A chain of toy and electronics shops wants its own-label camera drone: a folding quadcopter that sends video to a phone, for families who carry it in a bag. They'll take about 100,000 a year. They fix the price once a year and won't move in between, so I need $24 or less ex works, battery included. Returns come out of our margin, so the motors and whatever it lands on must be replaceable without opening the body.

It must stay under 250 g ready to fly, because that's where registration starts. Folded, with its propellers on, it goes into a case 210 x 150 x 70 mm inside. We want about 23 minutes of hover from a 7.4 V pack that comes out without tools and charges from any USB charger. Full throttle should lift at least 1.5 times the weight. It has to hold its place by itself, indoors and out. The camera must turn from level to straight down by remote. If a propeller gets caught, everything stops within half a second. Our existing handset talks at 2.4 GHz, and the phone app wants 5 GHz WiFi. Expect dry weather and air up to 40 °C. Plan for a hard landing of 18 N on the belly, and a 3.7 N knock at the foot of the landing gear.

We're a plastics moulder with a hand assembly line. The toolroom won't build a mould with more than two slides, and the line has electric screwdrivers but no robots.

The designer's answer:

## What 250 g and 23 minutes ask for

Three demands pull against each other: little mass, long hover and a small case. At just under 250 g each rotor must lift about 0.61 N. The ideal power to hover falls as the rotor grows, so I want large, slow propellers.

A fixed frame in a 210 x 150 mm case has room for four 75 mm rotors. Mine are 145 mm across, and 145/75 means the fixed frame would need 1.9 times the hover power. That would roughly halve the flight time, so the arms fold.

## Two storeys of arms

Each arm turns on an upright pivot. Lift then puts no turning moment on the fold, and the rotor's reaction puts 11 mN m on it at most. A sprung detent lets go at about 80 mN m, an estimate still to be tested.

Folded in one plane, the arms would collide. The front pods therefore sit 31 mm higher than the rear ones. The rear propellers, whose tops are 32 mm over the ground, pass 4 mm under the front pods' level. The front blades also sweep over the corners of the nose this way. The front arms stand on legs 36 mm long, and the rear pods stand on 5 mm lamp caps.

The rotor axes are 176 mm apart in front, 186 mm apart behind, and 186 mm from front to rear. That leaves 31 mm between the discs at the closest pair.

A rigid propeller parked lengthwise would stick out 18 mm behind the battery and bring the folded length to 206 mm, with nothing to hold it there. Hinged blades lie side by side instead, and they give way when they hit something.

## Brushed motors, lying down

Brushless motors would waste less power, but four of them need 24 power switches where four brushed motors need four. At $24 that decides it.

A 10 x 20 mm coreless brushed motor gives 2.6 mN m at 41,000 rpm. The propeller needs an estimated 6.6 mN m at 6,300 rpm to hover, so direct drive fails. An 11-tooth pinion on a 56-tooth gear gives 2.6 x 56/11 x 0.85 = 11 mN m at about 8,100 rpm.

With a spur gear the motor would stand upright. With its shaft it is 23.4 mm tall, and the blade eyes start 21.8 mm over the pod's underside. I lay the motor along the arm and use a crown gear, which also keeps the arm slim.

The price is a mesh that depends on height. A collar on the 2 mm steel shaft carries the lift into the lower of two 2 x 5 x 2.5 ball bearings. A brass ring is pressed down onto a 0.02 mm feeler over the upper one, so the shaft's end play owes nothing to moulded sizes. The crown gear is acetal. The pinion is brass, turned, hobbed and broached for its press fit. The shaft is headed, knurled, drilled and ground.

## Arms as closed boxes

Each arm is an ABS channel, open below, with a screwed cover and a glued root cover. Its side walls are 0.95 mm beside the motor, where cooling air must pass. They grow to 2.2 mm at the front roots and 1.8 mm at the rear ones, where bending is greatest. Air enters by the pod cap's vents and eight slots over the motor, and leaves by three windows in the cover.

The leads run round the pivot in a channel of the root, and a loop of slack inside the body lets the arm fold.

## A seam that steps with the arms

The shells part at 45 mm over the ground in front and at 19 mm behind, just above each pair of arm roots. All four arms therefore drop onto posts of the lower shell from above. Each 6.2 mm post runs through its arm into the upper shell, and a screw inside it ties the shells. Only the front posts locate the shells. The rear seats are slotted by 0.4 mm, so moulding shrinkage can't jam them.

Polycarbonate would stand more heat, but its density is 1.20 against 1.04 for ABS. On about 52 g of body mouldings that adds 8 g and breaks the mass limit. The shells are ABS, mostly 1.0 to 1.25 mm thick, with up to 1.4 mm over the front arms and 1.5 mm round the battery's door.

## Pack, boards and radios

Two 1,800 mAh pouch cells in series hold 7.4 x 1.8 = 13.3 Wh. Their case slides in from the tail, and two squeeze tabs hold it. Full throttle takes 9 A, and the plug has two 7 A ways for each pole. The charging socket is in the pack's nose, so the pack can only be charged outside the craft.

The battery tunnel's roof carries the main board. A satellite receiver sits at the tail, away from the motor switches, and a downward camera in the belly holds position indoors. Separate aerials serve 2.4 and 5 GHz.

Each motor's current is measured. The processor limits a blocked motor to 3 A and stops all four after 0.3 s.

## One axis for the camera

A stabilised gimbal costs mass and money that the brief doesn't have. A 6 mm gear motor lies on the tilt axis instead, rated at 12 mN m. The camera unit weighs under 6 g with its centre less than 10 mm off the axis, so it needs under 0.6 mN m. A slip clutch protects the gears, and moulded stops end the travel.

## What moulding asks of the shapes

At 100,000 a year nearly every structural piece is injection moulded. Most walls have 0.6 to 1.5 degrees of draft, and the side openings where the mould halves meet lean about 3 degrees. Only the camera bracket, with two slides, and the hub, with one, need any.

Hubs, clamps and blades are nylon, which takes knocks and fills the blades' 0.4 mm trailing edge. The detent springs are acetal, and the eye lenses and lamp caps polycarbonate.

## Building and mending it

The lower shell takes the camera, belly cover and video board first. The finished arms follow, then the springs, battery tunnel and main board. Every plug goes in while the board is in full view. No lead runs to the upper shell, which then closes the body and is screwed from below. Propellers and battery go on last.

The arm covers end outside the hull. A leg comes off with two screws, and a lamp cap once its arm cover is off. A motor needs the propeller and arm cover off, the brass ring pressed off its shaft and the shaft out, and then two solder joints.

## Against the brief

- **Price:** not costed. Before release, parts prices that hold for a year must add up to $24 or less with the work. Brushed motors, the single camera axis, ABS and mostly slide-free moulds serve it. The 77 screws work against it.
- **Under 250 g:** to be weighed. I estimate 248 g with leads and paint, which leaves almost nothing.
- **Folded size:** met, at 182 x 129 x 63 mm.
- **23 minutes:** to be tested. At an estimated 33 W, 13.3 Wh lasts 24 minutes to empty, so there is no landing reserve. The processor must therefore watch the pack's voltage and the motors' currents, and land the craft by itself before the pack runs out, which isn't in the model yet. The charge this takes is to be measured, and whatever exceeds 24 - 23 = 1 minute of hover comes off the 23. To win that back, the cells must hold more at the same mass or the drives draw less; failing that, the buyer must be asked for a shorter hover.
- **Lift of 1.5 times the weight:** (8,100/6,300)² = 1.65 at 7.4 V. A sagging pack gives less, so this is to be tested.
- **Pack out without tools:** met.
- **Any USB charger:** met only in part, by micro-USB where the charger gives 5 V and 1.5 A; weaker ones are to be tested. The pack's charging circuit has still to be given a control that lowers its draw until a weak charger holds 4.5 V, which makes charging slower.
- **Holding its place:** to be tested.
- **Camera from level to straight down:** met, with stops at 0 and 90 degrees.
- **Stop within half a second:** set to 0.3 s, to be tested.
- **Handset and phone app:** both bands are fitted; range is to be tested.
- **Air at 40 °C:** to be tested. Standing switched on in air above about 31 °C, the video board may overheat its ABS bosses. The board therefore needs a temperature sensor and a switch, neither of them designed so far, by which the processor turns it off on the ground before they soften. As the belly camera goes off with it, the motors stay off until both run again. The temperature at which the board must go off, and how long the picture lasts there at 40 °C, are to be tested. Whether the picture may go off at all is a question for the buyer; if not, the board needs a better path for its heat.
- **18 N landing:** to be tested. The arms must flex 4 mm before the belly's rubber feet touch.
- **3.7 N knock:** 3.7 x 35 = 130 N mm on a 5.6 x 3.9 mm leg gives about 12 MPa at worst, well inside ABS. The sharp corner at the leg's sole raises that, and needs a radius. The screwed joint above it is to be tested.
- **Repair without opening the body:** met, though a motor needs soldering and a ring pressed off and on.
- **Two slides a mould at most:** met.

One more weak spot: the rear lamp's leads run about 1 mm from the crown gear and must be glued down with care.

design.py (build123d, millimetres) builds the pieces and their assembly, and ends with product, the parts list, where each made piece names the folder of its shop programs. Its other words: bodies: what moves as one, the first standing still; joins: how the copies of a body hold; joints: a tree, each at 0 in the pose drawn; stops: copies that meet at the end of a range; couples: gears, screws, belts and cables; followers: pushed along until they touch; cables: drawn only; order: each copy with the way it comes from, and how far; show: about six seconds of the product at work; bends: pressed aside as the other moves; limbs: a latch, tab or flap that bends as part of its piece; yearly: how many are made in a year; spec: the ratings, loads, sizes and flows of such a product; drives: what moves each axis; balances: it walks, flies, swims or balances. Part 1 of 3:

FILE: design.py
"""Folding camera quadcopter, 240 g class: four geared brushed drives, folding arms and blades, tilting camera."""

import functools
import math

from build123d import *


# The nose points to -y. Left is -x. Shells and what they hold are drawn in place.

# ---- Mouldings in general
DRAFT = 1.0
SHELL_DRAFT = 1.5
SHUT_OFF = 3                    # the lean of windows and notches, where the mould's halves shut on each other
COVE, FOOT_COVE = 0.6, 0.5      # the radii of inside corners: between walls, and at the foot of a boss or rail
SHELL_WALL = 1.25
DOOR_WALL = 1.5                 # the shells' rear wall, round the battery's door
JAMB_LEAD_IN, JAMB_DRAFT = 1, 0.7
WALL = 1.1
RIB = 1.0
SCREW = 1.7                     # thread-forming screws for plastics
PILOT_D, CLEAR_D, BOSS_D, WELL_D = 1.35, 1.9, 3.6, 3.7
MID_SCREW, MID_PILOT_D, MID_CLEAR_D, MID_BOSS_D = 1.4, 1.1, 1.6, 3.2
SMALL_SCREW, SMALL_PILOT_D, SMALL_CLEAR_D, SMALL_BOSS_D = 1.2, 0.95, 1.4, 2.9
GRIP = 0.06                     # of a bearing at the bottom of its drafted seat, on the diameter; 0.01 at the mouth
SLIP = 0.2                      # play of moulded pivots and spigots, on the diameter
GLUE_GAP = 0.12

# ---- Hull
NOSE_Y, REAR_Y, TAIL_Y = -91.5, 58.5, 69
SEAM_HIGH, SEAM_LOW = 45, 19    # the shells' seam, at the nose and at the tail
SEAM_STEP = (-6, 22)            # it falls between these two stations
SHOULDER_Z = 44
# y, half width, top, fullness, depth and place of the valley between brow and bridge
CROWN = [(-94, 23.6, 50.4, 4.5, 2.2, 4.5), (-86, 25.4, 51.7, 3.7, 1.9, 6.5), (-76, 27.3, 53.3, 3.3, 1.5, 10),
         (-62, 28.6, 55.5, 2.9, 1.0, 15), (-46, 29.4, 57.7, 2.6, 0.4, 20), (-33, 29.7, 58.8, 2.5, 0, 22),
         (-24, 29.0, 59.3, 2.5, 0, 22), (-14, 25.6, 59.6, 2.5, 0, 22), (-2, 22.8, 59.6, 2.5, 0, 22),
         (12, 21.2, 59.4, 2.4, 0, 22), (32, 20.2, 58.7, 2.2, 0, 22), (56, 19.8, 57.0, 1.8, 0, 22),
         (71, 19.8, 55.9, 2.1, 0, 22)]
# y, chine, bottom, fullness, depth of the valley under the bridge
BELLY = [(-94, 44.2, 39.5, 3.6, 1.9), (-82, 44.2, 39.1, 3.2, 1.2), (-70, 42, 38.1, 3.2, 0), (-61, 38, 30.5, 3.0, 0),
         (-50, 35, 22, 2.8, 0), (-34, 33, 14, 2.6, 0), (-16, 29, 9.5, 2.6, 0), (4, 22, 8, 3.0, 0),
         (24, 16.5, 8, 3.5, 0), (71, 16, 8, 3.5, 0)]
VALLEY_WIDTH = 6
# y, the wall of the flanks, and that of the roof or belly: the shells are thickest where the arms bear on them
CROWN_SKIN = ((-94, 1.1, 1), (-68, 1.1, 1), (-54, 1.4, 1.1), (-40, 1.4, 1.1), (-26, SHELL_WALL, 1.1), (-20, 1, 1), (-8, 1, 1),
              (2, SHELL_WALL, 1), (71, SHELL_WALL, 1))
BELLY_SKIN = ((-94, 1.1, SHELL_WALL), (-68, 1.2, 1.15), (-58, SHELL_WALL, 1), (-22, SHELL_WALL, 1), (-16, 1, 1), (-8, 1, 1),
              (2, SHELL_WALL, 1), (71, SHELL_WALL, 1))
# Half outlines seen from above: x, y, corner radius
PLAN = [(13, NOSE_Y, 28), (26.5, -83.5, 0), (36, -76, 0), (36, REAR_Y, 0)]
SPINE = [(9, -27.6, 60), (18.6, -27.0, 4), (14.0, -6, 80), (13.3, 20, 200), (12.5, 52, 0), (12.5, TAIL_Y, 1.5)]
SPINE_Z, SPINE_GAP, SPINE_WALL, SPINE_EDGE = 52, 0.15, 1, 0.3
SPINE_SCREWS = [(0, -20), (0, 35)]
SPINE_WINDOWS = [(11.6, -16, 31.5), (10.6, 38.5, 55)]         # half width, from y, to y
SPINE_SIDE_WINDOW = (3.2, 14.4, -25, -18)                   # from x, to x, from y, to y; one each side of the front screw
KEEL_Z = 7
KEEL, KEEL_DRAFT, KEEL_SIDES = [(12.4, -61, 3.8), (14, -22, 60), (14, 46, 2)], 6, 1
LUG = [(31.2, 36, 4), (31.2, 57.2, 4)]
LUG_TOP, LUG_ROOF = 23.5, 1.5
FRAMES_X, FRAMES_Y = (17, 20.8), (36.9, 43, 49)             # ribs that carry the rear lugs and guide the battery
# x, y and the height at which the shells' bosses meet
SHELL_SCREWS = [(s * x, y, z) for x, y, z in ((20, -72, 43.5), (22.3, -26, 35), (22.3, 53, 12)) for s in (-1, 1)]
BOSS_FLOOR = 1.2
# The front posts locate the shells on each other. The rear posts stand in slots, and all bosses and screws have room to spare
SEAT_SLOT, BOSS_PLAY, SHELL_CLEAR_D = 0.4, 0.45, 2.1
FEET = [(s * 10.2, y) for y in (-57.3, 50) for s in (-1, 1)]
FOOT_D, FOOT_HIGH = 4, 3

# ---- Visor
EYE_X, EYE_A, EYE_B = 17.1, 7.3, 4.3        # centre and half axes of its oval ends
BRIDGE_HALF = 2.1
VISOR_SINK, VISOR_THICK = 0.3, 2.2
LENS_A, LENS_B, LENS_PEG = 5.6, 3.2, 2.6
EYE_SWEEP = math.degrees(math.atan2(PLAN[1][1] - NOSE_Y, PLAN[1][0] - PLAN[0][0]))
EYE_Y = NOSE_Y + (EYE_X - PLAN[0][0]) * math.tan(math.radians(EYE_SWEEP)) + 1.5

# ---- Arms: drawn with the rotor's axis as z, the pod's underside at z = 0, the root toward +x
PIVOT_X = 24
FRONT = dict(
    pivot_y=-50, length=77, z=36, open=214, folded=112,
    # x, half width, top
    beam=[(3, 9.8, 13.5), (6, 9.2, 13.5), (8, 8.5, 13.5), (11, 7.4, 13.5), (15, 6.7, 13.5), (20, 6.6, 13.5),
          (43, 6.6, 13.5), (54, 6.2, 11.7), (60, 6.0, 10.3), (68, 6.0, 8.6), (76, 6.0, 8.5)],
    # x and the side walls' thickness: thin beside the motor, for its cooling air, and thick where the arm bends most
    sides=[(3, WALL), (12, 0.95), (30, 0.95), (38, WALL), (52, WALL), (66, 2.2), (76, 2.2)],
    root_rim=2, root_top=8.7, lamp_x=43)
REAR = dict(
    pivot_y=43, length=85, z=5, open=144, folded=257,
    beam=[(3, 6.6, 13.5), (44, 6.6, 13.5), (67, 6.0, 13.4), (84, 6.0, 13.4)],
    sides=[(3, WALL), (12, 0.95), (30, 0.95), (38, WALL), (60, WALL), (74, 1.8), (84, 1.8)],
    root_rim=6.5, root_top=13.6, lamp_x=1)
RIM_Z = 2                       # where arm and cover meet, under the pod
RISE = (38, 70)                 # the rear arm's underside climbs between these
POD_R, POD_TOP, CAP_SEAM, CAP_TOP = 11.4, 14, 0.15, 18.3
ROOT_R, SILL_GAP = 6.8, 0.3
SLOT_END, SLOT_END_LEAN = (26, 30, -26, -23), 8             # a flat on the wall's edge behind a front arm's slot: from x, to x, from y, to y
# Pivot: a post of the lower shell runs through the arm's sleeve into the upper shell, and a screw in it ties the shells
POST_D, POST_SEAT_D, POST_IN, POST_SOCKET, POST_DRAFT = 6.2, 8.8, 1.2, 3.2, 0.7
POST_PLAY, END_PLAY, PIVOT_BOSS_D = 0.15, 0.03, 3.4
ROOT_SLEEVE_R, ROOT_FOOT_R, ROOT_COVER_LONG = 4.25, 4.05, 13.5
ROOT_CORED, ROOT_RIB = 145, 32  # degrees
# The leads pass round the sleeve in a channel, and leave by a window so many degrees to each side
CHANNEL_R, CHANNEL_HIGH, CHANNEL_WINDOW = 5.55, 1.8, 48
SLOT_X, SLOT_PITCH, SLOT_Y, SLOT_LONG, SLOT_WIDE = 14.6, 5.5, 2.7, 3.3, 1.3
OUTLETS_X, OUTLET = (14.9, 19.9, 24.9), (3.8, 5.4)          # under the motor
ARM_SCREWS_X, ARM_BOSS_RISE = (35, 51), 1.5
POD_SCREWS = [(8.9, s * 6.55) for s in (-1, 1)]             # in the front arms, which carry the legs
CAP_VENTS, VENT_R, VENT_PHASE = 5, 6.9, 23
CAP_SCREW_R, CAP_SCREW_ANGLES = 5.4, (108, 252)             # between the vents
BAND_X, BAND_STEP, BAND_END = 36.4, 38.5, 41.8
LEG_X, LEG_TOP = -6.4, (5.6, 3.9)
# The leg's sole lies half sunk in the gear cup, and is screwed on from outside
SOLE, SOLE_THICK, LEG_SUNK = [(1, 5.9, 2), (-6.4, 5.9, 1.6), (LEG_X - LEG_TOP[0] / 2 - 0.2, 2.2, 1)], 2, 1
LEG_SCREWS, LEG_SCREW_Z, CUP_RIB_Z = [(-4.6, s * 3.9) for s in (-1, 1)], -0.5, 3.5
LAMP_CAP_R, LAMP_SPIGOT_R = 8.2, 7.0
LAMP_SCREW_X = -3.9
# Detent: it presses with 5 N, and lets go at about 0.08 N m
NOTCH_R, NOTCH_DEEP = 1.2, 0.55
SPRING_THICK, SPRING_LEAF, SPRING_HIGH, SPRING_LONG, SPRING_PRELOAD, SPRING_SCREW_X = 2.4, 1.7, 4.7, 12.5, 0.4, 9
SPRING_WIDE, SPRING_ROOT_R, SPRING_FOOT = 5, 2, 2.2         # each leaf curves into a foot of its own height, on the bar
SPRING_RISE = CHANNEL_HIGH + 0.2                            # over the rim of the arm's root; the leads pass under it

# ---- Rotor drive
MOTOR_D, MOTOR_LONG, MOTOR_X, MOTOR_Z = 10, 20, 10, 7.2     # 1020 coreless motor
MOTOR_SHAFT_D, MOTOR_SHAFT_OUT, PINION_GRIP = 1, 3.4, 0.015
CRADLES_X, CRADLE_GRIP = (11.6, 28.3), 0.2
MODULE, PRESSURE, PINION_TEETH, CROWN_TEETH, SHIFT, BACKLASH = 0.3, 20, 11, 56, 0.3, 0.03
PINION_LONG, PINION_X, PINION_BORE = 2.6, 7.1, MOTOR_SHAFT_D - PINION_GRIP
CROWN_IN, CROWN_OUT, CROWN_UNDER, CROWN_HUB_D = 8.1, 9.2, 4.0, 4.4
MESH_BACKLASH = 0.07            # of the pair, when lift draws the crown gear up toward the pinion
BEARING_BORE, BEARING_D, BEARING_WIDE = 2, 5, 2.5           # MR52
BEARINGS_Z = (6.6, 15.3)
TOWER_D, TOWER_BORE, SEAT_SPREAD = 7.2, 4.2, 0.025
SHAFT_D, SHAFT_FOOT, SHAFT_TOP, COLLAR_D, COLLAR_HIGH = 1.99, 2.5, 25.2, 3, 0.7
SHAFT_FOOT_D, GEAR_GRIP = 2.05, 0.08
# A ring is pressed down the shaft onto a feeler, so that the end play owes nothing to the moulded sizes.
# At the bottom of this play and the bearings' own 0.02 the gears' contact ratio is still 1.2.
SHAFT_PLAY, RING_HIGH, RING_BORE, RING_CHAMFER = 0.02, 1.2, 1.97, 0.1
RING_Z = BEARINGS_Z[1] + BEARING_WIDE + SHAFT_PLAY
SHAFT_FLAT, SHAFT_FLAT_Z, CROSS_HOLE_D = 0.7, 21.2, 1.3     # the flat clocks the hub to the cross hole

# ---- Propeller, in the arm's heights
PROP_R, HINGE_R = 72.5, 7
HUB_WIDE, HUB_UNDER, HUB_FACE, HUB_CLAMP, HUB_TOP = 7.2, 19.9, 21.7, 24.3, 27
BLADE_PLAY, BLADE_BOSS_D, BLADE_EYE_D = 0.1, 3, 6.6
BLADE_Z = (HUB_FACE + HUB_CLAMP) / 2
CROSS_SCREW_Y = -2.4
# radius; leading edge ahead and up; trailing edge ahead and up; thickness; camber
AEROFOIL = [(9, 2.2, 0, -2.2, 0, 2.0, 0), (11, 3.0, 0, -3.1, -0.1, 2.0, 0), (15, 5.4, 1.4, -8.2, -2.0, 1.4, 0.3),
            (23, 7.3, 3.0, -10.2, -2.7, 1.05, 0.8), (42, 5.9, 2.7, -8.6, -1.0, 0.85, 0.7),
            (60, 4.3, 2.2, -6.2, 0.1, 0.75, 0.4), (70, 3.4, 1.8, -4.7, 0.5, 0.7, 0.3),
            (PROP_R, 2.2, 1.6, -3.2, 0.7, 0.7, 0.1)]
BLADE_TAIL, BLADE_SHANK = 0.4, 8                            # the trailing edge's thickness; the length over which it thins to that
FRONT_BAR, REAR_BAR = 320, 222  # the way that the left hubs point

# ---- Camera: drawn about its tilt axis, x, looking to -y
TILT_Y, TILT_Z = -78, 26.4
CAM_HALF, CAM_R, CAM_FACE = 9.6, 6.7, -10
CAM_LENS_D = 7
CAM_PANEL, CAM_BEVEL = 7.3, 0.4                             # the face's flat middle, and how far its sides fall away
CAM_BOSS_D, CAM_SEAT = 3.2, 6.5
CAM_SCREWS = [(-6, 4.7), (6, -4.7)]                         # x, z
CHEEK_X, CHEEK_THICK, CHEEK_R, CHEEK_BORE = 9.9, 2.3, 7.3, 8.2
DRUM_R, DRUM_HIGH = 6, 3
TILT_MOTOR_D, TILT_MOTOR_X, TILT_SHAFT_D, TILT_FLAT = 6, (-12.2, 4.6), 2, 0.5
DRIVE_RIB_X, TRUNNION_D = (5.1, 7.3), 3
BRACKET_Z = 36.6
BRACKET_SCREWS = [(s * 13.9, -85.5) for s in (-1, 1)]
TILT_STOP_HALF, TILT_STOP_AT, TILT_STOP_THICK, TILT_LUG = 3.8, 3.2, 1.2, 8.2
RIBBON_Y, TILT_LEAD = -66.5, (-13.6, -77)                   # holes in the chin
TILT_PLUG_WAY = (2.4, 5)                                    # it passes the tilt motor's two-way Pico-EZmate plug

# ---- Battery and its tunnel
PACK_HALF, PACK_FRONT, PACK_REAR, PACK_UNDER, PACK_TOP = 16.4, -30, 76, 19.3, 41.3
PACK_SEAM = (PACK_UNDER + PACK_TOP) / 2
PACK_WALL, PACK_PLAY, PACK_CORNER, PACK_TONGUE = 1, 0.3, 3.5, 4
CELL, CELL_Y = (30, 70, 9), -18                             # 903070 pouch; the case leaves the two 2 mm to swell
PACK_VENT, PACK_VENT_GRID = (12.5, 3), (14.5, 4.4, 2, 15)   # slots in lid and floor; their pitches and numbers, across and along
PACK_SCREWS = [(s * x, y) for x, y in ((13.1, -27), (6.5, 66)) for s in (-1, 1)]
PACK_KEY_X, PACK_KEY, PACK_KEY_Y = 3.5, 1.4, (-29, -17)     # a square rib under the nose, which only the sill's notch lets in
LATCH_FRONT, LATCH_HIGH, LATCH_THICK, LATCH_BARB, LATCH_CATCH = 53.5, 10, 1.4, 1.2, 56.4
LATCH_PAD_Y, LATCH_PAD, LATCH_ROOM = 61.5, (4, 1.6), 0.85   # a rib stops each tab under its pad, at 1.5% of strain
SOCKET, SOCKET_Z = (12, 6, 5), PACK_SEAM + 2.5              # four-way blade connector, 2.5 mm pitch
CONTACT_PITCH, SOCKET_LEAD_IN, PLUG_GAP, PLUG_DEEP = 2.5, 0.5, 0.2, 4.2
USB_Z, USB_MOUTH = -2.5, (-4.4, 7, 2.1)                     # micro-USB charging socket: under the seam; its window's left, right, half height
PACK_BOARD = (29, 19.6)
TUNNEL_FRONT, TUNNEL_REAR, TUNNEL_WALL = -34.5, 56, 1
TUNNEL_ARCHES, TUNNEL_WALLS_END = [(-40, -15.3), (-3.2, 2.7), (11.3, 15.4)], 31.3
DECK_Z = PACK_TOP + PACK_PLAY
PACK_STOP_X, PACK_STOP_THICK = 8.2, 1.5
TUNNEL_FLANGE, TUNNEL_FOOT = (9, -39.2, PACK_UNDER), (14.8, 22.8, PACK_UNDER - 3)
TUNNEL_SCREWS = [(s * x, y, z) for x, y, z in (TUNNEL_FLANGE, TUNNEL_FOOT) for s in (-1, 1)]
# x, from y, to y; the gaps pass the video board, the detent spring and the aerial, and a ramp leads out of each
RAILS, RAIL_RAMP = [(14.8, -28, -12), (7, 19, 27.3), (7, 33.7, 50.2), (7, 53.8, REAR_Y - 0.6)], (4, 2.5)

# ---- Boards
BOARD = 0.8
MAIN_HALF, MAIN_Y, MAIN_Z = 15, (-46, 32), 46
# Three pairs, so that the board under the inertial sensor rings far above the 210 to 270 Hz of the blades
MAIN_SCREWS = [(s * 12, y) for y in (-31.8, -2.2, 28.6) for s in (-1, 1)]
PLUG_Y = PACK_FRONT - PLUG_GAP - PLUG_DEEP / 2
ARM_PLUG_X, ARM_PLUGS_Y, PLUG_PITCH = 11.4, {"front": -21, "rear": 7}, 1.2      # Molex Pico-EZmate, pressed in from above
LINK_Y, GPS_PLUG_Y, BAROMETER, RADIO_AERIAL = -9.6, 28.7, (-10.4, 20), (9.5, -38.6)
VIDEO_HALF, VIDEO_Y, VIDEO_Z, VIDEO_LINK_Y = 11, (-33, 17), 13.5, -6.6
VIDEO_TONGUE = (5, -49)                                     # half width and end; it carries the flow camera
VIDEO_SCREWS = [(-8.2, -22.5), (8.2, -22.5), (0, 14.2)]
VIDEO_AERIAL = (-7, 13.8)
# Cooling slots in the keel, under the video board: their size; their pitches and numbers, across and along; their middle
KEEL_VENT, KEEL_VENT_GRID, KEEL_VENT_Y = (9, 2), (15, 3.5, 2, 8), 4
# Sleeve dipoles: a quarter wave of sleeve and one of insulated whip, for the 2.4 GHz control link and the 5 GHz video
AERIAL_D, WHIP_D, RADIO_DIPOLE, VIDEO_DIPOLE = 2.4, 0.7, (24, 25), (12, 13)
RADIO_FEED, RADIO_CRADLES_X, VIDEO_FEED = (22.5, -67.2, 43.2), (12, 19), (-12, 52, KEEL_Z + SHELL_WALL + AERIAL_D / 2)
SLEEVE_D, SLEEVE_BORE, SLEEVE_LONG, SLEEVE_BACK = 3.2, 2.4, 5, 13.3      # round an arm's leads, so far from its pivot
LAMP_BOARD, LAMP_THICK, LAMP_PADS = (9, 5.4), 0.8, (3.0, 1.0)
HATCH_HALF, HATCH_Y = 6.1, (-50.5, -16.5)
HATCH_SCREWS = [(0, -53.6), (0, -13.4)]
FLOW_Y, FLOW_LENS_D, CAMERA_MODULE = -44, 5.5, (8.2, 8.2, 3.8)
BUTTON_Y, BUTTON_D, BUTTON_GAP, BUTTON_PROUD = -22.5, 5.5, 0.35, 0.3
SWITCH_HIGH, SWITCH_STEM, SWITCH_TRAVEL = 1.8, 0.7, 0.25
GPS, GPS_Y, GPS_Z, GPS_RIBS_X = (16, 16, 4), 47.6, MAIN_Z - 0.8, 5      # at the tail, 40 mm from the motors' switches
BAROMETER_FOAM, BAROMETER_WINDOW, CELL_PAD = (6.8, 6.8, 1.8), 3.2, (24, 6, 2.5)
CELL_PADS_Y = (CELL_Y + 4, CELL_Y + CELL[1] - 4)            # on the pouches' ends, which don't swell
CELL_TAB_WIDE, TAB_SLOT = 2.6, (3, 1)
CELL_TABS = [(s * 8.4, PACK_UNDER + PACK_WALL + k * CELL[2] - PACK_SEAM) for k in (0.5, 1.5) for s in (-1, 1)]       # on the battery's board


# ---------------------------------------------------------------- shared shapes

def lean(degrees):
    return math.tan(math.radians(degrees))


def polar(radius, degrees):
    return Vector(radius * math.cos(math.radians(degrees)), radius * math.sin(math.radians(degrees)))


def between(rows, x):
    """A table's row at x, on smooth curves that never overshoot."""
    rates = [[(v - u) / (b[0] - a[0]) for u, v in zip(a, b)] for a, b in zip(rows, rows[1:])]
    slopes = [rates[0], *([2 * p * q / (p + q) if p * q > 0 else 0 for p, q in zip(a, b)]
                          for a, b in zip(rates, rates[1:])), rates[-1]]
    k = min(max(sum(row[0] <= x for row in rows) - 1, 0), len(rows) - 2)
    h = rows[k + 1][0] - rows[k][0]
    t = (x - rows[k][0]) / h
    return [(1 + 2 * t) * (1 - t) ** 2 * a + t * (1 - t) ** 2 * h * p + t * t * (3 - 2 * t) * b + t * t * (t - 1) * h * q
            for a, b, p, q in zip(rows[k], rows[k + 1], slopes[k], slopes[k + 1])][1:]


def steps(first, last, count):
    return [first + (last - first) * k / count for k in range(count + 1)]


def both_sides(half):
    return [*half, *((-x, y, r) for x, y, r in reversed(half))]


def oblong(x0, x1, y0, y1, radius=0):
    return [(x1, y0, radius), (x1, y1, radius), (x0, y1, radius), (x0, y0, radius)]


def outline(corners, grow=0):
    """The closed outline through corners (x, y, radius), anticlockwise, grown outward."""
    arcs = []
    for before, (x, y, radius), after in zip([corners[-1], *corners], corners, [*corners[1:], corners[0]]):
        come, go = Vector(x - before[0], y - before[1]).normalized(), Vector(after[0] - x, after[1] - y).normalized()
        turn = math.atan2(come.cross(go).Z, come.dot(go))
        corner = Vector(x, y) + Vector(come.Y + go.Y, -come.X - go.X) * (grow / (1 + come.dot(go)))
        radius = radius and max(radius + grow * math.copysign(1, turn), 0.2)
        reach, sag = radius * math.tan(abs(turn) / 2), radius / math.cos(turn / 2) - radius
        arcs.append((corner - come * reach, radius and corner + (go - come).normalized() * sag, corner + go * reach))
    edges = []
    for (start, middle, end), following in zip(arcs, [*arcs[1:], arcs[0]]):
        edges += [Edge.make_three_point_arc(start, middle, end)] if middle else []
        edges.append(Edge.make_line(end, following[0]))
    return Wire(edges)


def prism(corners, z0, z1, draft=0, grow=0, on=Plane.XY):
    """An outline at z0, drawn out to z1; a positive draft narrows it on the way."""
    start = Pos(Z=z0) * outline(corners, grow)
    if not draft:
        return on.location * Solid.extrude(Face(start), (0, 0, z1 - z0))
    end = Pos(Z=z1) * outline(corners, grow - abs(z1 - z0) * lean(draft))
    return on.location * Solid.make_loft([start, end], ruled=True)


def turned(profile, x=0, y=0):
    """A profile (radius, z) turned about an upright axis."""
    return Pos(x, y) * Solid.revolve(Face(Wire.make_polygon([(r, 0, z) for r, z in profile])), 360, Axis.Z)


def slotted(profile, long, x, y):
    """The same, drawn out along y."""
    half = Face(Wire.make_polygon([(r, long / 2, z) for r, z in profile]))
    end, side = Solid.revolve(half, 180, Axis((0, long / 2, 0), (0, 0, 1))), Solid.extrude(half, (0, -long, 0))
    return Pos(x, y) * end.fuse(side, *(Rot(Z=180) * part for part in (end, side)))


def pin(x, y, d, z0, z1, draft=0):
    """A round pin, d across at z0, that thickens toward z1 by its draft."""
    return turned([(0, z0), (d / 2, z0), (d / 2 + abs(z1 - z0) * lean(draft), z1), (0, z1)], x, y)


def boss(x, y, tip, root, deep, outside=BOSS_D, pilot=PILOT_D):
    """A screw boss with its cored pilot hole and lead-in."""
    way = math.copysign(1, root - tip)
    return turned([(pilot / 2 + 0.2, tip), (outside / 2, tip), (outside / 2 + abs(root - tip) * lean(0.7), root), (0, root),
                   (0, tip + way * deep), (pilot / 2 - 0.03, tip + way * deep), (pilot / 2 + 0.03, tip + way * 0.25)], x, y)


def well(x, y, seat, mouth, through, clear=CLEAR_D):
    """The sunk seat of a screw that is driven from below, with its clearance hole."""
    return turned([(0, mouth), (WELL_D / 2 + (seat - mouth) * lean(0.7), mouth), (WELL_D / 2, seat), (clear / 2, seat),
                   (clear / 2, through), (0, through)], x, y)


def rib(start, end, tip, root, thick=RIB):
    """A drafted rib between two points of the plan."""
    start, end = Vector(start), Vector(end)
    across = Vector((end - start).Y, -(end - start).X).normalized() * (thick / 2)
    return prism([(p.X, p.Y, 0) for p in (start + across, end + across, end - across, start - across)], tip, root, -0.6)


def coved(room, way):
    """A room with the edges of its top (1) or bottom (-1) rounded; they are inside corners of the moulding."""
    return room.fillet(COVE, room.faces().sort_by(Axis.Z)[-1 if way > 0 else 0].edges())


def dome(half, high, fullness, valley=0, valley_x=0):
    """Points (x, rise) at even steps over one side of a section, from its edge to its middle."""
    fine = []
    for turn in steps(0, math.pi / 2, 300):
        rise = math.sin(turn) ** (2 / fullness)
        x = (half - lean(SHELL_DRAFT) * high * rise) * max(math.cos(turn), 0) ** (2 / fullness)
        dip = sum(math.exp(-((x + s * valley_x) / VALLEY_WIDTH) ** 2) for s in (-1, 1))
        fine.append(Vector(x, rise * (high - valley * dip)))
    run = [0]
    for a, b in zip(fine, fine[1:]):
        run.append(run[-1] + (b - a).length)
    points = [fine[0]]
    for goal in steps(0, run[-1], 16)[1:-1]:
        k = sum(s <= goal for s in run) - 1
        points.append(fine[k] + (fine[k + 1] - fine[k]) * ((goal - run[k]) / (run[k + 1] - run[k])))
    return [*points, Vector(0, fine[-1].Y)], run[-1] / 16


def hull_section(y, half, base, peak, skirt, *shape):
    """A section of the hull: a dome from base to peak, and drafted sides from base to skirt."""
    way = math.copysign(1, peak - base)
    side, step = dome(half, abs(peak - base), *shape)
    points = [Vector(s * p.X, y, base + way * p.Y) for s, part in ((1, side), (-1, side[-2::-1])) for p in part]
    ends = [Vector(-lean(SHELL_DRAFT), 0, s * way).normalized() * step for s in (1, -1)]
    arch = Edge.make_spline(points, ends, parameters=list(range(len(points))), scale=False)
    foot = half + abs(skirt - base) * lean(SHELL_DRAFT)
    rest = [points[-1], Vector(-foot, y, skirt), Vector(foot, y, skirt), points[0]]
    return Wire([arch, *(Edge.make_line(a, b) for a, b in zip(rest, rest[1:]))])


def inset(rows, x, column, wall):
    """How far a column of a table moves for a wall that is measured square to the slope."""
    return wall * math.hypot(1, between(rows, x + 0.5)[column] - between(rows, x - 0.5)[column])


STATIONS = steps(CROWN[0][0], CROWN[-1][0], 33)


@functools.cache
def crown_hull(wall=0, skin=()):
    """The outside, or the inside behind an even wall or behind a table of walls."""
    sections = []
    for y in STATIONS:
        (half, top, *shape), (flank, roof) = between(CROWN, y), between(skin, y) if skin else (wall, wall)
        sections.append(hull_section(y, half - inset(CROWN, y, 0, flank), SHOULDER_Z - wall / 4,
                                     top - inset(CROWN, y, 1, roof), KEEL_Z + 2 - flank, *shape))
    return Solid.make_loft(sections)


@functools.cache
def belly_hull(skin=()):
    seam = [(CROWN[0][0], SEAM_HIGH), (SEAM_STEP[0] - 4, SEAM_HIGH), (SEAM_STEP[1] + 4, SEAM_LOW), (CROWN[-1][0], SEAM_LOW)]
    sections = []
    for y in STATIONS:
        (half, *_, valley_x), (chine, bottom, fullness, valley) = between(CROWN, y), between(BELLY, y)
        flank, belly = between(skin, y) if skin else (0, 0)
        half += (SHOULDER_Z + chine - 2 * between(seam, y)[0]) * lean(SHELL_DRAFT) - inset(CROWN, y, 0, flank)
        sections.append(hull_section(y, half, chine, bottom + inset(BELLY, y, 1, belly),
                                     SEAM_HIGH + 3 + flank, fullness, valley, valley_x))
    return Solid.make_loft(sections)


def past_seam(way):
    """All that lies above (1) or below (-1) the seam of the shells."""
    seam = [(-150, SEAM_HIGH, 0), (SEAM_STEP[0], SEAM_HIGH, 0), (SEAM_STEP[1], SEAM_LOW, 0), (150, SEAM_LOW, 0)]
    return prism([*seam, (150, way * 120, 0), (-150, way * 120, 0)], -80, 80, on=Plane.YZ)


def hull_ends(way, wall=0):
    """The nose and the rear wall of the upper (1) or lower (-1) shell, each drafted from its own stretch of seam."""
    def trim(z):
        nose, rear = (way * (z - seam) * lean(draft) for seam, draft in ((SEAM_HIGH, 3), (SEAM_LOW, SHELL_DRAFT)))
        thicker = DOOR_WALL - wall if wall else 0
        corners = [*((x, y + nose, r) for x, y, r in PLAN[:-1]), (PLAN[-1][0], REAR_Y - rear - thicker, 0)]
        return Pos(Z=z) * outline(both_sides(corners), -wall)
    return Solid.make_loft([trim(0), trim(66)], ruled=True)


def visor_outline(grow=0):
    """Two ovals and the bridge between them, in the plane of x and z."""
    with BuildSketch(Plane.XZ) as sketch:
        with Locations((-EYE_X, SEAM_HIGH), (EYE_X, SEAM_HIGH)):
            Ellipse(EYE_A + grow, EYE_B + grow)
        with Locations((0, SEAM_HIGH)):
            Rectangle(2 * EYE_X, 2 * (BRIDGE_HALF + grow))
        fillet([v for v in sketch.vertices() if abs(v.X) < EYE_X], 7 - grow)
    return sketch.sketch.face()


def visor_window():
    """The mouth of the shells, cut a little deeper than the nose wall."""
    through = Solid.extrude(Pos(Y=NOSE_Y - 40) * visor_outline(), (0, 60, 0))
    return through.cut(prism(both_sides(PLAN), 0, 66, grow=-SHELL_WALL - VISOR_THICK))


def root_z(arm):
    """The underside of an arm's root."""
    return arm["z"] + arm["root_rim"] - WALL


def sided(shape):
    return [shape, shape.mirror(Plane.YZ)]


def sweep_room(arm, z0, z1, reach, start=0):
    """What the left arm sweeps as it folds; the two straight edges are its stops. With start: only the last part of the swing."""
    way, edges = math.copysign(1, arm["folded"] - arm["open"]), []
    half = arm["beam"][-1][1] + 0.05 - (WALL + SILL_GAP) * lean(SHUT_OFF)       # the stops meet the arm at its rim
    first = arm["folded"] - 30 * way if start else arm["open"]
    for angle, s in ((first, -way), (arm["folded"], way)):
        edges.append([polar(along, angle) + polar(s * wide, angle + 90)
                      for along, wide in ((start, half), (16, half + start / 40), (reach, half + reach / 45))])
    arc = [polar(reach + 4, a) for a in steps(first, arm["folded"], 3)]
    points = [*edges[0], *arc, *edges[1][::-1]][::int(way)]
    return prism([(p.X - PIVOT_X, p.Y + arm["pivot_y"], 0) for p in points], z0, z1, -SHUT_OFF)


def pivot_screw(arm):
    """x, y and the height at which the upper shell's boss stands in the right pivot's post."""
    return PIVOT_X, arm["pivot_y"], arm["z"] + arm["root_top"] - POST_SOCKET + POST_IN


def post_r(rise):
    """The post's radius, so far over the underside of the arm's root."""
    return POST_D / 2 - rise * lean(POST_DRAFT)


def pivot_post(arm, root):
    """The lower shell's seat and post, with a socket for the upper shell's boss."""
    x, y, floor = pivot_screw(arm)
    seat, tip, socket = root_z(arm) - END_PLAY, floor + POST_SOCKET, (PIVOT_BOSS_D + BOSS_PLAY) / 2
    r, spread = post_r(tip - seat), (seat - root) * lean(DRAFT)
    return turned([(0, floor), (socket, floor), (socket + 0.04, tip - 0.2), (socket + 0.2, tip), (r - 0.3, tip), (r, tip - 0.3),
                   (POST_D / 2, seat), (POST_SEAT_D / 2, seat), (POST_SEAT_D / 2 + spread, root), (0, root)], x, y)


def pivot_seat(arm, root):
    """The upper shell's tube, which takes the tip of the post and holds the arm down."""
    x, y, _ = pivot_screw(arm)
    seat = arm["z"] + arm["root_top"] + END_PLAY
    r, rise = post_r(seat - root_z(arm)) + SLIP / 2, root - seat
    bore = [(0, seat), (r + 0.3, seat), (r, seat + 0.3), (r - rise * lean(POST_DRAFT), root), (0, root)]
    with BuildPart() as tube:
        add(pin(x, y, POST_SEAT_D, seat, root, 0.6))
        if arm is FRONT:
            add(turned(bore, x, y), mode=Mode.SUBTRACT)
        else:
            add(slotted(bore, SEAT_SLOT, x, y), mode=Mode.SUBTRACT)
    return tube.solid()


PIVOT_SCREWS = [(s * x, y, z) for x, y, z in map(pivot_screw, (FRONT, REAR)) for s in (-1, 1)]


def lug_ribs(tip, root):
    """From the rear posts to the walls and screw bosses of their lugs."""
    post = Vector(-PIVOT_X, REAR["pivot_y"])
    return [each for angle, reach in ((80, 8.8), (180, 6.6), (270, 6.4))
            for each in sided(rib(post + polar(POST_D / 2 + 0.5, angle), post + polar(reach, angle), tip, root, SHELL_WALL))]


def visor_ribs(tip, root):
    return [rib((x, NOSE_Y + VISOR_SINK + VISOR_THICK + 0.15), (x, NOSE_Y + 6.5), tip, root, SHELL_WALL) for x in (-4, 4)]


def fold_stop(arm, reaches, tip, root, beyond=(), thick=SHELL_WALL):
    # The wall that backs a left arm's slot and stops the arm when it is folded
    inward = arm["folded"] + math.copysign(90, arm["folded"] - arm["open"])
    back = [Vector(-PIVOT_X, arm["pivot_y"]) + polar(along, arm["folded"]) + polar(arm["beam"][-1][1] + 0.12, inward) for along in reaches]
    face = sorted([*((p.X, p.Y) for p in back), *beyond], key=lambda p: p[1])
    return prism([*((x + thick, y, 0) for x, y in face), *((x, y, 0) for x, y in face[::-1])], tip, root, -0.55)


def front_stop(tip, root, short):
    """It runs on toward the middle screw, and ends so far short of it."""
    x, y, _ = SHELL_SCREWS[2]
    return fold_stop(FRONT, (8, 14), tip, root, [(x - SHELL_WALL / 2, y - short)])


def spring_seat(arm):
    """The middle of a detent spring's bar, underneath."""
    return Vector(0, arm["pivot_y"] - SPRING_LONG, arm["z"] + arm["root_rim"] + SPRING_RISE)


# ---------------------------------------------------------------- body

def spine_recess(wall=0):
    corners = both_sides([*SPINE[:-1], (SPINE[-1][0], TAIL_Y + 20, 0)])
    return prism(corners, SPINE_Z - wall, 66, -DRAFT, grow=SPINE_GAP + wall)


def lug_bar(z0, z1, wall=0):
    """The two rear lugs, drafted from the seam to the closed end at z1."""
    with BuildPart() as bar:
        add(prism(both_sides(LUG), z0, z1, SHELL_DRAFT, grow=abs(SEAM_LOW - z0) * lean(SHELL_DRAFT) - wall))
        fillet(bar.edges().group_by(Axis.Z)[-1 if z1 > z0 else 0], 1.6 - wall)
    return bar.solid()


def battery_door():
    # Its sides lean; on each a jamb with a lead-in stays close to the battery, and the latch catches behind it
    half, foot = PACK_HALF + PACK_PLAY, SEAM_LOW - 1
    door = prism(both_sides([(half + (DECK_Z - foot) * lean(SHUT_OFF), foot, 0), (half, DECK_Z, 1.3)]), 5 - REAR_Y, -150, on=Plane.XZ)
    edge = REAR_Y - JAMB_LEAD_IN
    jamb = [(half, REAR_Y - 6, 0), (half + 3, REAR_Y - 6, 0), (half + 3, edge + 3, 0), (half, edge, 0)]
    return door.cut(*sided(prism(jamb, DECK_Z, foot - 1, JAMB_DRAFT)))


@functools.cache
def upper_skin():
    with BuildPart() as skin:
        add(crown_hull())
        add(hull_ends(1), mode=Mode.INTERSECT)
        add(lug_bar(KEEL_Z + 3, LUG_TOP))
        add(coved(spine_recess(), -1), mode=Mode.SUBTRACT)
        # Windows and screw holes in the floor of the recess
        add([prism(oblong(-half, half, y0, y1, 3), SPINE_Z - 2, SPINE_Z + 1) for half, y0, y1 in SPINE_WINDOWS], mode=Mode.SUBTRACT)
        add(sided(prism(oblong(*SPINE_SIDE_WINDOW, 2), SPINE_Z - 2, SPINE_Z + 1)), mode=Mode.SUBTRACT)
        add([pin(x, y, CLEAR_D, SPINE_Z - 2, SPINE_Z + 1) for x, y in SPINE_SCREWS], mode=Mode.SUBTRACT)
    return skin.solid()


@functools.cache
def upper_room():
    """All that is open under the upper shell."""
    with BuildPart() as room:
        add(crown_hull(skin=CROWN_SKIN))
        add(hull_ends(1, SHELL_WALL), mode=Mode.INTERSECT)
        fillet(room.faces().sort_by(Axis.Y)[-1].edges().sort_by(Axis.Z)[1:], COVE)
        # The spine's recess; a gusset ties it to the first frame, and ahead of that its corner with the roof is rounded
        floor, first = SPINE_Z - SHELL_WALL, FRAMES_Y[0]
        gussets = sided(rib((SPINE[-1][0], first), (FRAMES_X[0], first), floor + 0.1, 58, RIB))
        add([spine_recess(SHELL_WALL), *gussets], mode=Mode.SUBTRACT)
        fillet([e for e in room.edges(Select.NEW) if e.bounding_box().min.Z > floor + 0.5 and e.center().Y < first - 1], COVE)
        # Frames that take the rear arms' bending into the side walls
        frames = [frame for y in FRAMES_Y for frame in sided(rib((FRAMES_X[0], y), (FRAMES_X[1], y), SEAM_LOW + 0.3, SPINE_Z, SHELL_WALL))]
        add(frames, mode=Mode.SUBTRACT)
        fillet([e for e in room.edges(Select.NEW) if e.bounding_box().size.Z > 1 and abs(e.center().X) > FRAMES_X[0]], COVE)
        add(lug_bar(KEEL_Z + 3, LUG_TOP - LUG_ROOF, SHELL_WALL).cut(*frames))
        add(past_seam(-1))
        # Mouths for the visor, the battery and the folded front arms
        add(visor_window())
        add(battery_door())
        add(sided(sweep_room(FRONT, SEAM_HIGH + 3.2, SEAM_HIGH - 1, 44, start=9)))
        # Pivot seats, screw bosses and the visor's back stops
        for arm, root in ((FRONT, 57), (REAR, LUG_TOP)):
            add(sided(pivot_seat(arm, root)), mode=Mode.SUBTRACT)
            add(sided(boss(*pivot_screw(arm), root, 5.5, PIVOT_BOSS_D)), mode=Mode.SUBTRACT)
        add([boss(x, y, z, LUG_TOP if z < SEAM_LOW else 58, 6.5) for x, y, z in SHELL_SCREWS], mode=Mode.SUBTRACT)
        add(visor_ribs(SEAM_HIGH + 0.3, SEAM_HIGH + 7), mode=Mode.SUBTRACT)
        add(sided(front_stop(SEAM_HIGH + 0.1, 58, 1)), mode=Mode.SUBTRACT)
        # Ribs that tie the rear seats to their lugs and the frames
        add(lug_ribs(SEAM_LOW + 0.2, LUG_TOP), mode=Mode.SUBTRACT)
        add(sided(rib((20, LUG[0][1] + 0.6), (20, LUG[1][1] - 0.6), SEAM_LOW + 0.1, LUG_TOP, SHELL_WALL)), mode=Mode.SUBTRACT)
    return room.solid()


def make_upper_shell():
    with BuildPart() as shell:
        add(upper_skin())
        add(upper_room(), mode=Mode.SUBTRACT)
    return shell.part


def keel(floor=0, sides=0):
    return prism(both_sides(KEEL), KEEL_Z + floor, 39, -KEEL_DRAFT, grow=-sides)


def lower_lugs(wall=0):
    """They share one flat bottom with the keel."""
    return lug_bar(SEAM_LOW + 4 + wall, KEEL_Z + wall, wall)


@functools.cache
def lower_skin():
    with BuildPart() as skin:
        add(belly_hull())
        add(hull_ends(-1), mode=Mode.INTERSECT)
        add(keel())
        fillet(skin.edges(Select.NEW), COVE)
        add(lower_lugs())
        # Pads for the camera bracket
        add([pin(x, y, MID_BOSS_D + 0.4, BRACKET_Z + SHELL_WALL, 40.2, 3) for x, y in BRACKET_SCREWS])
        # Screw wells and holes, the hatch, and the ways for the camera's leads
        add([well(x, y, z - BOSS_FLOOR, KEEL_Z - 1, z + 1, SHELL_CLEAR_D) for x, y, z in (*SHELL_SCREWS, *PIVOT_SCREWS)], mode=Mode.SUBTRACT)
        add(sided(pin(PIVOT_X, FRONT["pivot_y"], POST_D, root_z(FRONT) - 2.4, 18, DRAFT)), mode=Mode.SUBTRACT)
        add([pin(x, y, MID_PILOT_D - 0.1, 44.5, BRACKET_Z, 0.5) for x, y in BRACKET_SCREWS], mode=Mode.SUBTRACT)
        add([pin(x, y, PILOT_D, KEEL_Z + 5.5, KEEL_Z - 1, 0.5) for x, y in HATCH_SCREWS], mode=Mode.SUBTRACT)
        add(prism(oblong(-HATCH_HALF, HATCH_HALF, *HATCH_Y, 2), KEEL_Z - 1, KEEL_Z + 2), mode=Mode.SUBTRACT)
        add(prism(oblong(-4.8, 4.8, RIBBON_Y - 1, RIBBON_Y + 1, 0.6), 39.5, 31, -DRAFT), mode=Mode.SUBTRACT)
        (x, y), (wide, long) = TILT_LEAD, TILT_PLUG_WAY
        add(prism(oblong(x - wide / 2, x + wide / 2, y - long / 2, y + long / 2, 0.6), 41.5, 36, -DRAFT), mode=Mode.SUBTRACT)
        # A grille lets air at the video board's WiFi module and converters
        with BuildSketch(Plane.XY.offset(KEEL_Z)):
            with Locations((0, KEEL_VENT_Y)), GridLocations(*KEEL_VENT_GRID):
                SlotOverall(*KEEL_VENT)
        extrude(amount=2 * SHELL_WALL, taper=DRAFT, mode=Mode.SUBTRACT)
    return skin.solid()


def rail(x, y0, y1, root):
    """A rib under the battery. Its rear end is a ramp, a short and shallow one where it joins the sill."""
    top, (long, drop) = PACK_UNDER - 0.1, RAIL_RAMP
    if y1 > REAR_Y - DOOR_WALL:
        long, drop = 1.2, 0.3
    ramp = [(y1 - 2 * long, top + drop, 0), (y1 + long, top - 2 * drop, 0), (y1 + long, top + drop, 0)]
    return rib((x, y0), (x, y1), top, root, SHELL_WALL).cut(prism(ramp, x - 2, x + 2, on=Plane.YZ))


def aerial_cradle(x):
    _, y, z = RADIO_FEED
    return rib((x, y - 2.4), (x, y + 2), z - 0.8, 30, 1.4).cut(along_x(pin(y, z, AERIAL_D + GLUE_GAP, x - 2, x + 2)))


def well_boss(x, y, z, root):
    """The boss round a shell screw's well, with a socket for its mate."""
    r, socket = WELL_D / 2 + 1, (BOSS_D + BOSS_PLAY) / 2
    return turned([(0, z), (socket, z), (socket + 0.2, z + 0.7), (r, z + 0.7), (r + (z - root) * lean(0.7), root), (0, root)], x, y)


@functools.cache
def lower_room():
    """All that is open over the lower shell."""
    floor = KEEL_Z + 0.5
    with BuildPart() as room:
        add(belly_hull(BELLY_SKIN))
        add(hull_ends(-1, SHELL_WALL), mode=Mode.INTERSECT)
        fillet(room.faces().sort_by(Axis.Y)[-1].edges().sort_by(Axis.Z)[:-1], COVE)
        add(coved(keel(SHELL_WALL, KEEL_SIDES), -1).fuse(lower_lugs(SHELL_WALL)))
        add(past_seam(1))
        add(visor_window())
        # Slots in which the arms fold, and their posts; a wall backs the edge of each rear slot
        add(sided(fold_stop(REAR, (5, 14.5), SEAM_LOW - 0.1, floor, thick=SHELL_WALL + 0.3)), mode=Mode.SUBTRACT)
        for arm, top, reach in ((FRONT, SEAM_HIGH + 1, 44), (REAR, SEAM_LOW + 1, 19)):
            sill = root_z(arm) - SILL_GAP
            add(sided(sweep_room(arm, sill, top, reach)))
            add(sided(pin(-PIVOT_X, arm["pivot_y"], 2 * ROOT_R + 0.6, sill - 0.05, top + 0.1, DRAFT)))
            add(sided(pivot_post(arm, 20 if arm is FRONT else floor)), mode=Mode.SUBTRACT)
        add(sided(prism(oblong(*SLOT_END), root_z(FRONT) - SILL_GAP, SEAM_HIGH + 1, -SLOT_END_LEAN)))
        add(sided(front_stop(SEAM_HIGH - 0.1, 10, 2.6)), mode=Mode.SUBTRACT)
        # Bosses round the screw wells; the middle pair stands on the steep flanks, and has rounded feet
        add([well_boss(*screw, floor) for screw in SHELL_SCREWS[2:4]], mode=Mode.SUBTRACT)
        fillet(room.edges(Select.NEW).filter_by_position(Axis.Z, floor, SEAM_LOW + 4), FOOT_COVE)
        add([well_boss(*screw, floor) for screw in (*SHELL_SCREWS[:2], *SHELL_SCREWS[4:])], mode=Mode.SUBTRACT)
        # Bosses for bracket, hatch, springs, video board and tunnel; rails for the battery; their feet on the floor are rounded
        standing = [pin(x, y, MID_BOSS_D, 43, 38, DRAFT) for x, y in BRACKET_SCREWS]
        standing += [pin(x, y, BOSS_D, KEEL_Z + 4.8, floor, DRAFT) for x, y in HATCH_SCREWS]
        for seat, root in ((spring_seat(FRONT), 9), (spring_seat(REAR), floor)):
            standing += sided(boss(SPRING_SCREW_X, seat.Y, seat.Z, root, 4.2))
        standing += [boss(x, y, VIDEO_Z, floor, 5) for x, y in VIDEO_SCREWS]
        standing += [boss(x, y, z, floor, 5.6) for x, y, z in TUNNEL_SCREWS]
        standing += [each for x, y0, y1 in RAILS for each in sided(rail(x, y0, y1, floor))]
        add(standing, mode=Mode.SUBTRACT)
        fillet([e for e in room.edges(Select.NEW).group_by(Axis.Z)[0] if e.center().Y < RAILS[-1][1] - 1], FOOT_COVE)
        # Ribs round the rear posts, a broad one to the foot of each side wall, and two across the floor
        add(lug_ribs(root_z(REAR) - 0.4, floor), mode=Mode.SUBTRACT)
        add(sided(rib((16.5, LUG[0][1] + 2.5), (PIVOT_X - 1, LUG[0][1] + 2.5), root_z(REAR) - 0.45, floor, 3)), mode=Mode.SUBTRACT)
        for y in (REAR["pivot_y"] - 2.5, REAR["pivot_y"] + 2.5):
            add(rib((2.2 - PIVOT_X, y), (PIVOT_X - 2.2, y), root_z(REAR) - 0.4, floor, 1.6), mode=Mode.SUBTRACT)
        # The sill's notch for the battery's key, and the cradles of the control aerial
        add(prism(oblong(PACK_KEY_X - PACK_KEY, PACK_KEY_X + PACK_KEY, REAR_Y - 3, REAR_Y + 3), PACK_UNDER - PACK_KEY - 0.4, SEAM_LOW + 1, -3))
        add([aerial_cradle(x) for x in RADIO_CRADLES_X], mode=Mode.SUBTRACT)
        add(visor_ribs(SEAM_HIGH - 0.3, SEAM_HIGH - 7), mode=Mode.SUBTRACT)
    return room.solid()


def make_lower_shell():
    with BuildPart() as shell:
        add(lower_skin())
        add(lower_room(), mode=Mode.SUBTRACT)
    return shell.part


@functools.cache
def spine_skin():
    with BuildPart() as skin:
        add(crown_hull())
        add(prism(both_sides(SPINE), SPINE_Z - 1, 62, DRAFT), mode=Mode.INTERSECT)
    return skin.solid()


@functools.cache
def spine_room():
    with BuildPart() as room:
        add(crown_hull(SPINE_WALL))
        plan = both_sides([*SPINE[:-1], (*SPINE[-1][:2], WALL + 2 * COVE)])
        add(prism(plan, SPINE_Z - 2, 62, DRAFT, grow=-WALL), mode=Mode.INTERSECT)
        fillet(room.faces().sort_by(Axis.Z)[-1].edges(), COVE)
        # The rim's outer edge is broken, to clear the rounded corner of the recess
        rim = prism(both_sides(SPINE), SPINE_Z, SPINE_Z + 2 * SPINE_EDGE, -45, grow=-SPINE_EDGE)
        add(prism(oblong(-80, 80, -90, 130), 0, SPINE_Z + 1.5 * SPINE_EDGE).cut(rim))
        # Screw bosses, cored up to the wall
        add([boss(x, y, SPINE_Z, 61, between(CROWN, y)[1] - SPINE_Z - SHELL_WALL) for x, y in SPINE_SCREWS], mode=Mode.SUBTRACT)
    return room.solid()


def make_spine_cover():
    with BuildPart() as cover:
        add(spine_skin())
        add(spine_room(), mode=Mode.SUBTRACT)
    return cover.part


def eye_plane(side):
    """The floor of an eye's dish: it faces forward and outward."""
    return Plane((side * EYE_X, EYE_Y, SEAM_HIGH), x_dir=polar(1, side * EYE_SWEEP), z_dir=polar(1, side * EYE_SWEEP - 90))

def oval(a, b, z, on=Plane.XY):
    return on.location * Pos(Z=z) * Wire([Edge.make_ellipse(a, b)])


def make_visor():
    plan = both_sides(PLAN)
    with BuildPart() as visor:
        extrude(Pos(Y=NOSE_Y - 2) * visor_outline(-0.1), 16, dir=(0, 1, 0))
        add(prism(plan, 0, 66, grow=-VISOR_SINK), mode=Mode.INTERSECT)
        # The flange behind the nose wall
        flange = NOSE_Y + SHELL_WALL + 0.3
        add(prism(oblong(-6, 6, flange, flange + 2), SEAM_HIGH - BRIDGE_HALF - 0.25, SEAM_HIGH + BRIDGE_HALF + 0.45))
        add(prism(plan, 0, 66, grow=-VISOR_SINK - VISOR_THICK), mode=Mode.SUBTRACT)
        for side in (-1, 1):
            dish = eye_plane(side)
            add(Solid.make_loft([oval(LENS_A + 0.3, LENS_B + 0.2, 0, dish), oval(LENS_A + 1.9, LENS_B + 1, 1.6, dish)]),
                mode=Mode.SUBTRACT)
            add(Plane.XZ.location * pin(side * EYE_X, SEAM_HIGH, LENS_PEG + GLUE_GAP, -EYE_Y - 4, -EYE_Y + 2), mode=Mode.SUBTRACT)
    return visor.part


def make_eye_lens():
    """The right eye about the middle of its dish; the left is the same piece, turned over."""
    face = Plane((0, 0, 0), x_dir=polar(1, EYE_SWEEP), z_dir=polar(1, EYE_SWEEP - 90))
    with BuildPart() as lens:
        add(Solid.make_loft([oval(LENS_A, LENS_B, 0.02, face), oval(LENS_A - 0.8, LENS_B - 0.5, 1.2, face)]))
        # A ring groove round the pupil
        add(Solid.make_loft([oval(LENS_A - 2.0, LENS_B - 1.2, 0.95, face), oval(LENS_A - 1.4, LENS_B - 0.9, 1.3, face)]),
            mode=Mode.SUBTRACT)
        add(face.location * turned([(0, 0.5), (1.7, 0.5), (1.7, 0.9), (1.2, 1.35), (0.6, 1.6), (0, 1.65)]))
        with BuildPart(mode=Mode.PRIVATE) as peg:
            add(Plane.XZ.location * turned([(0, -2.6), (LENS_PEG / 2 - 0.3, -2.6), (LENS_PEG / 2, -2.3), (LENS_PEG / 2, 1), (0, 1)]))
            split(bisect_by=face.offset(0.4), keep=Keep.BOTTOM)
        add(peg.part)
    return lens.part


def make_belly_cover():
    # It carries the power button, and the downward camera looks through it
    under = KEEL_Z - WALL
    with BuildPart() as cover:
        add(prism(oblong(-8, 8, HATCH_SCREWS[0][1] - 3, HATCH_SCREWS[1][1] + 3, 3), KEEL_Z, under, 10))
        # Spigot in the hatch
        add(prism(oblong(-HATCH_HALF, HATCH_HALF, *HATCH_Y, 2), KEEL_Z, KEEL_Z + 1.6, 3, grow=-0.1))
        add(prism(oblong(-HATCH_HALF, HATCH_HALF, *HATCH_Y, 2), KEEL_Z, KEEL_Z + 2, -3, grow=-1.2), mode=Mode.SUBTRACT)
        # Collars that guide the button and shade the lens
        add(pin(0, BUTTON_Y, BUTTON_D + 2.1, KEEL_Z + 1.6, KEEL_Z, DRAFT))
        add(pin(0, FLOW_Y, FLOW_LENS_D + 2.6, KEEL_Z + 1.6, KEEL_Z, DRAFT))
        add([pin(0, BUTTON_Y, BUTTON_D + 0.25, 0, 12), pin(0, FLOW_Y, FLOW_LENS_D + 0.6, 0, 12)], mode=Mode.SUBTRACT)
        # Cooling slots, skid ribs and screw holes
        with BuildSketch(Plane.XY.offset(under)):
            with Locations((0, (FLOW_Y + BUTTON_Y) / 2)), GridLocations(2.6, 0, 3, 1):
                SlotOverall(11, 1.3, rotation=90)
        extrude(amount=WALL, mode=Mode.SUBTRACT)
        add([prism(oblong(x - 0.55, x + 0.55, HATCH_Y[0] - 1, HATCH_Y[1] + 1, 0.4), under, under - 1.3, 3) for x in (-6.6, 6.6)])
        add([pin(x, y, CLEAR_D, 0, 12) for x, y in HATCH_SCREWS], mode=Mode.SUBTRACT)
    return cover.part


def make_power_button():
    # Its face lies 1 mm behind the skid ribs, its flange rests on the collar, and its pin stands clear of the switch until it is pushed
    r, face, flange, top = BUTTON_D / 2, KEEL_Z - WALL - BUTTON_PROUD, KEEL_Z + 1.6, VIDEO_Z - SWITCH_HIGH - SWITCH_STEM - BUTTON_GAP
    with BuildPart() as button:
        with BuildSketch(Plane.XZ):
            Polygon((0, face), (r - 0.4, face), (r - 0.04, face + 0.4), (r, flange), (r + 0.9, flange), (r + 0.9, flange + 0.9),
                    (r - 1, flange + 0.9), (r - 1.1, face + 1.1), (0.75, face + 1.1), (0.65, top), (0, top), align=None)
        revolve(axis=Axis.Z)
    return button.part


def tunnel_form(wall, front=()):
    half = PACK_HALF + PACK_PLAY
    plan = both_sides([*front, (half, TUNNEL_FRONT, 1), (half, TUNNEL_REAR + 60, 0)])
    return prism(plan, DECK_Z + wall, PACK_UNDER - 1 + wall / 2, -0.6, grow=wall)


def tunnel_feet():
    """They reach in under the battery."""
    (x, y, z), wall = TUNNEL_FOOT, PACK_HALF + PACK_PLAY + 0.25
    legs = prism(oblong(wall, wall + TUNNEL_WALL, y - 5, y + 5), PACK_UNDER + 0.2, z)
    return sided(legs.fuse(prism(oblong(x - 2.2, wall + 0.5, y - 2.1, y + 2.1, 0.5), z + WALL, z)))


def foot_notches():
    """Through deck and wall, for the screwdriver."""
    x, y, z = TUNNEL_FOOT
    return sided(prism(oblong(x - 2.3, 30, y - 2.2, y + 2.2, 0.5), z + WALL, DECK_Z + 2, -SHUT_OFF))


def tunnel_skin():
    with BuildPart() as skin:
        add(tunnel_form(TUNNEL_WALL))
        # Front flange, rear feet, and bosses for the main board
        add(prism(both_sides([(12, TUNNEL_FLANGE[1] - 2.8, 2), (12, TUNNEL_FRONT - 0.6, 0)]), PACK_UNDER - 0.4, PACK_UNDER + WALL, 2))
        fillet(skin.edges(Select.NEW).sort_by(Axis.Z)[-1], COVE)
        add(tunnel_feet())
        add(foot_notches(), mode=Mode.SUBTRACT)
        add([pin(x, y, BOSS_D, MAIN_Z, DECK_Z + 0.5, DRAFT) for x, y in MAIN_SCREWS])
        add([pin(x, y, PILOT_D, DECK_Z - 1, MAIN_Z + 1, 0.5) for x, y in MAIN_SCREWS], mode=Mode.SUBTRACT)
        add([pin(x, y, CLEAR_D, 0, z + 2) for x, y, z in TUNNEL_SCREWS], mode=Mode.SUBTRACT)
        # Windows for the battery plug and for air
        windows = [oblong(-7.1, 7.1, TUNNEL_FRONT + 0.05, -24.5, 0.5), oblong(-14.5, 14.5, -21, -5.5, 3), oblong(-14.5, 14.5, 1, 16.5, 3),
                   oblong(-3.3, 3.3, 24, 52, 3)]
        add([prism(window, DECK_Z - 1, DECK_Z + 2) for window in windows], mode=Mode.SUBTRACT)
        # Behind the walls only a tongue of the deck runs on; its two ribs carry the GPS module
        add([prism(oblong(-30, 30, TUNNEL_REAR, 150), 10, 50, -DRAFT), *sided(prism(oblong(8, 30, 35.6, 150, 3), 10, 50, -DRAFT))],
            mode=Mode.SUBTRACT)
        add(sided(rib((GPS_RIBS_X, 20), (GPS_RIBS_X, TUNNEL_REAR - 1.5), GPS_Z, DECK_Z + 0.5, WALL)))
    return skin.solid()


def tunnel_room():
    # Arches in the side walls save weight and let air to the battery; between them the walls keep the leads off it
    arches = [arch for y0, y1 in TUNNEL_ARCHES for arch in sided(prism(oblong(13.3, 30, y0, y1), DECK_Z - 3, PACK_UNDER - 1, -SHUT_OFF))]
    tail = prism(oblong(-30, 30, TUNNEL_WALLS_END, 130), DECK_Z, PACK_UNDER - 1, -SHUT_OFF)
    # Two ribs beside the plug stop the battery, and a bevel leads it in under the tongue
    near, far, tip = PACK_STOP_X - PACK_STOP_THICK / 2, PACK_STOP_X + PACK_STOP_THICK / 2, PACK_FRONT + 0.09
    form = tunnel_form(0, [(near, TUNNEL_FRONT, COVE), (near, tip, 0), (far, tip, 0), (far, TUNNEL_FRONT, 1)])
    roof = form.faces().sort_by(Axis.Z)[-1]
    form = form.fillet(COVE, [e for e in roof.edges() if abs(e.center().X) > PACK_STOP_X + 0.1])
    bevel = prism([(TUNNEL_REAR - 3, DECK_Z - 0.2, 0), (TUNNEL_REAR + 1.5, DECK_Z - 0.2, 0), (TUNNEL_REAR + 1.5, DECK_Z + 0.7, 0)],
                  -12, 12, on=Plane.YZ)
    room = form.fuse(prism(oblong(-80, 80, -110, 130), -40, PACK_UNDER), *arches, tail, bevel)
    return room.cut(*tunnel_feet(), *foot_notches())


def make_battery_tunnel():
    # It guides the battery and is the deck of the main board
    with BuildPart() as tunnel:
        add(tunnel_skin())
        add(tunnel_room(), mode=Mode.SUBTRACT)
    return tunnel.part


def make_detent_spring():
    # One spring serves a pair of arms, and its noses press into their notches
    nose = PIVOT_X - ROOT_R + NOTCH_DEEP + SPRING_PRELOAD - NOTCH_R
    leaf = PIVOT_X - ROOT_R - 0.2 - SPRING_LEAF / 2
    outer, inner, root, tip = leaf + SPRING_LEAF / 2, leaf - SPRING_LEAF / 2, SPRING_WIDE / 2 + 0.1, SPRING_LONG + 1.6
    toe, heel = inner - SPRING_ROOT_R - 0.6, root - SPRING_FOOT
    plan = [(outer, heel, 0.4), (outer, tip, 0.4), (inner, tip, 0.4), (inner, root, SPRING_ROOT_R), (toe, root, 0.4), (toe, heel, 0.4)]
    with BuildPart() as spring:
        with BuildSketch():
            RectangleRounded(2 * leaf, SPRING_WIDE, 0.4)
            with GridLocations(2 * SPRING_SCREW_X, 0, 2, 1):
                Circle(CLEAR_D / 2, mode=Mode.SUBTRACT)
        extrude(amount=SPRING_THICK)
        add(sided(prism(plan, 0, SPRING_HIGH, 0.6)))
        add(sided(pin(nose, SPRING_LONG, 2 * NOTCH_R - 0.1, SPRING_HIGH, 0, 0.6)))
    return spring.part


# ---------------------------------------------------------------- arms

def rim_z(arm, x):
    return RIM_Z + (arm["root_rim"] - RIM_Z) * min(max((x - RISE[0]) / (RISE[1] - RISE[0]), 0), 1)


def rim_line(arm, lift=0):
    line = [(-60, RIM_Z, 0), (RISE[0], RIM_Z, 40), (RISE[1], arm["root_rim"], 30), (150, arm["root_rim"], 0)]
    return [(x, z + lift, r) for x, z, r in (line if arm["root_rim"] > RIM_Z else line[::3])]


def under_rim(arm, lift=0):
    return prism([*rim_line(arm, lift), (150, -50, 0), (-60, -50, 0)], -60, 60, on=Plane.XZ)
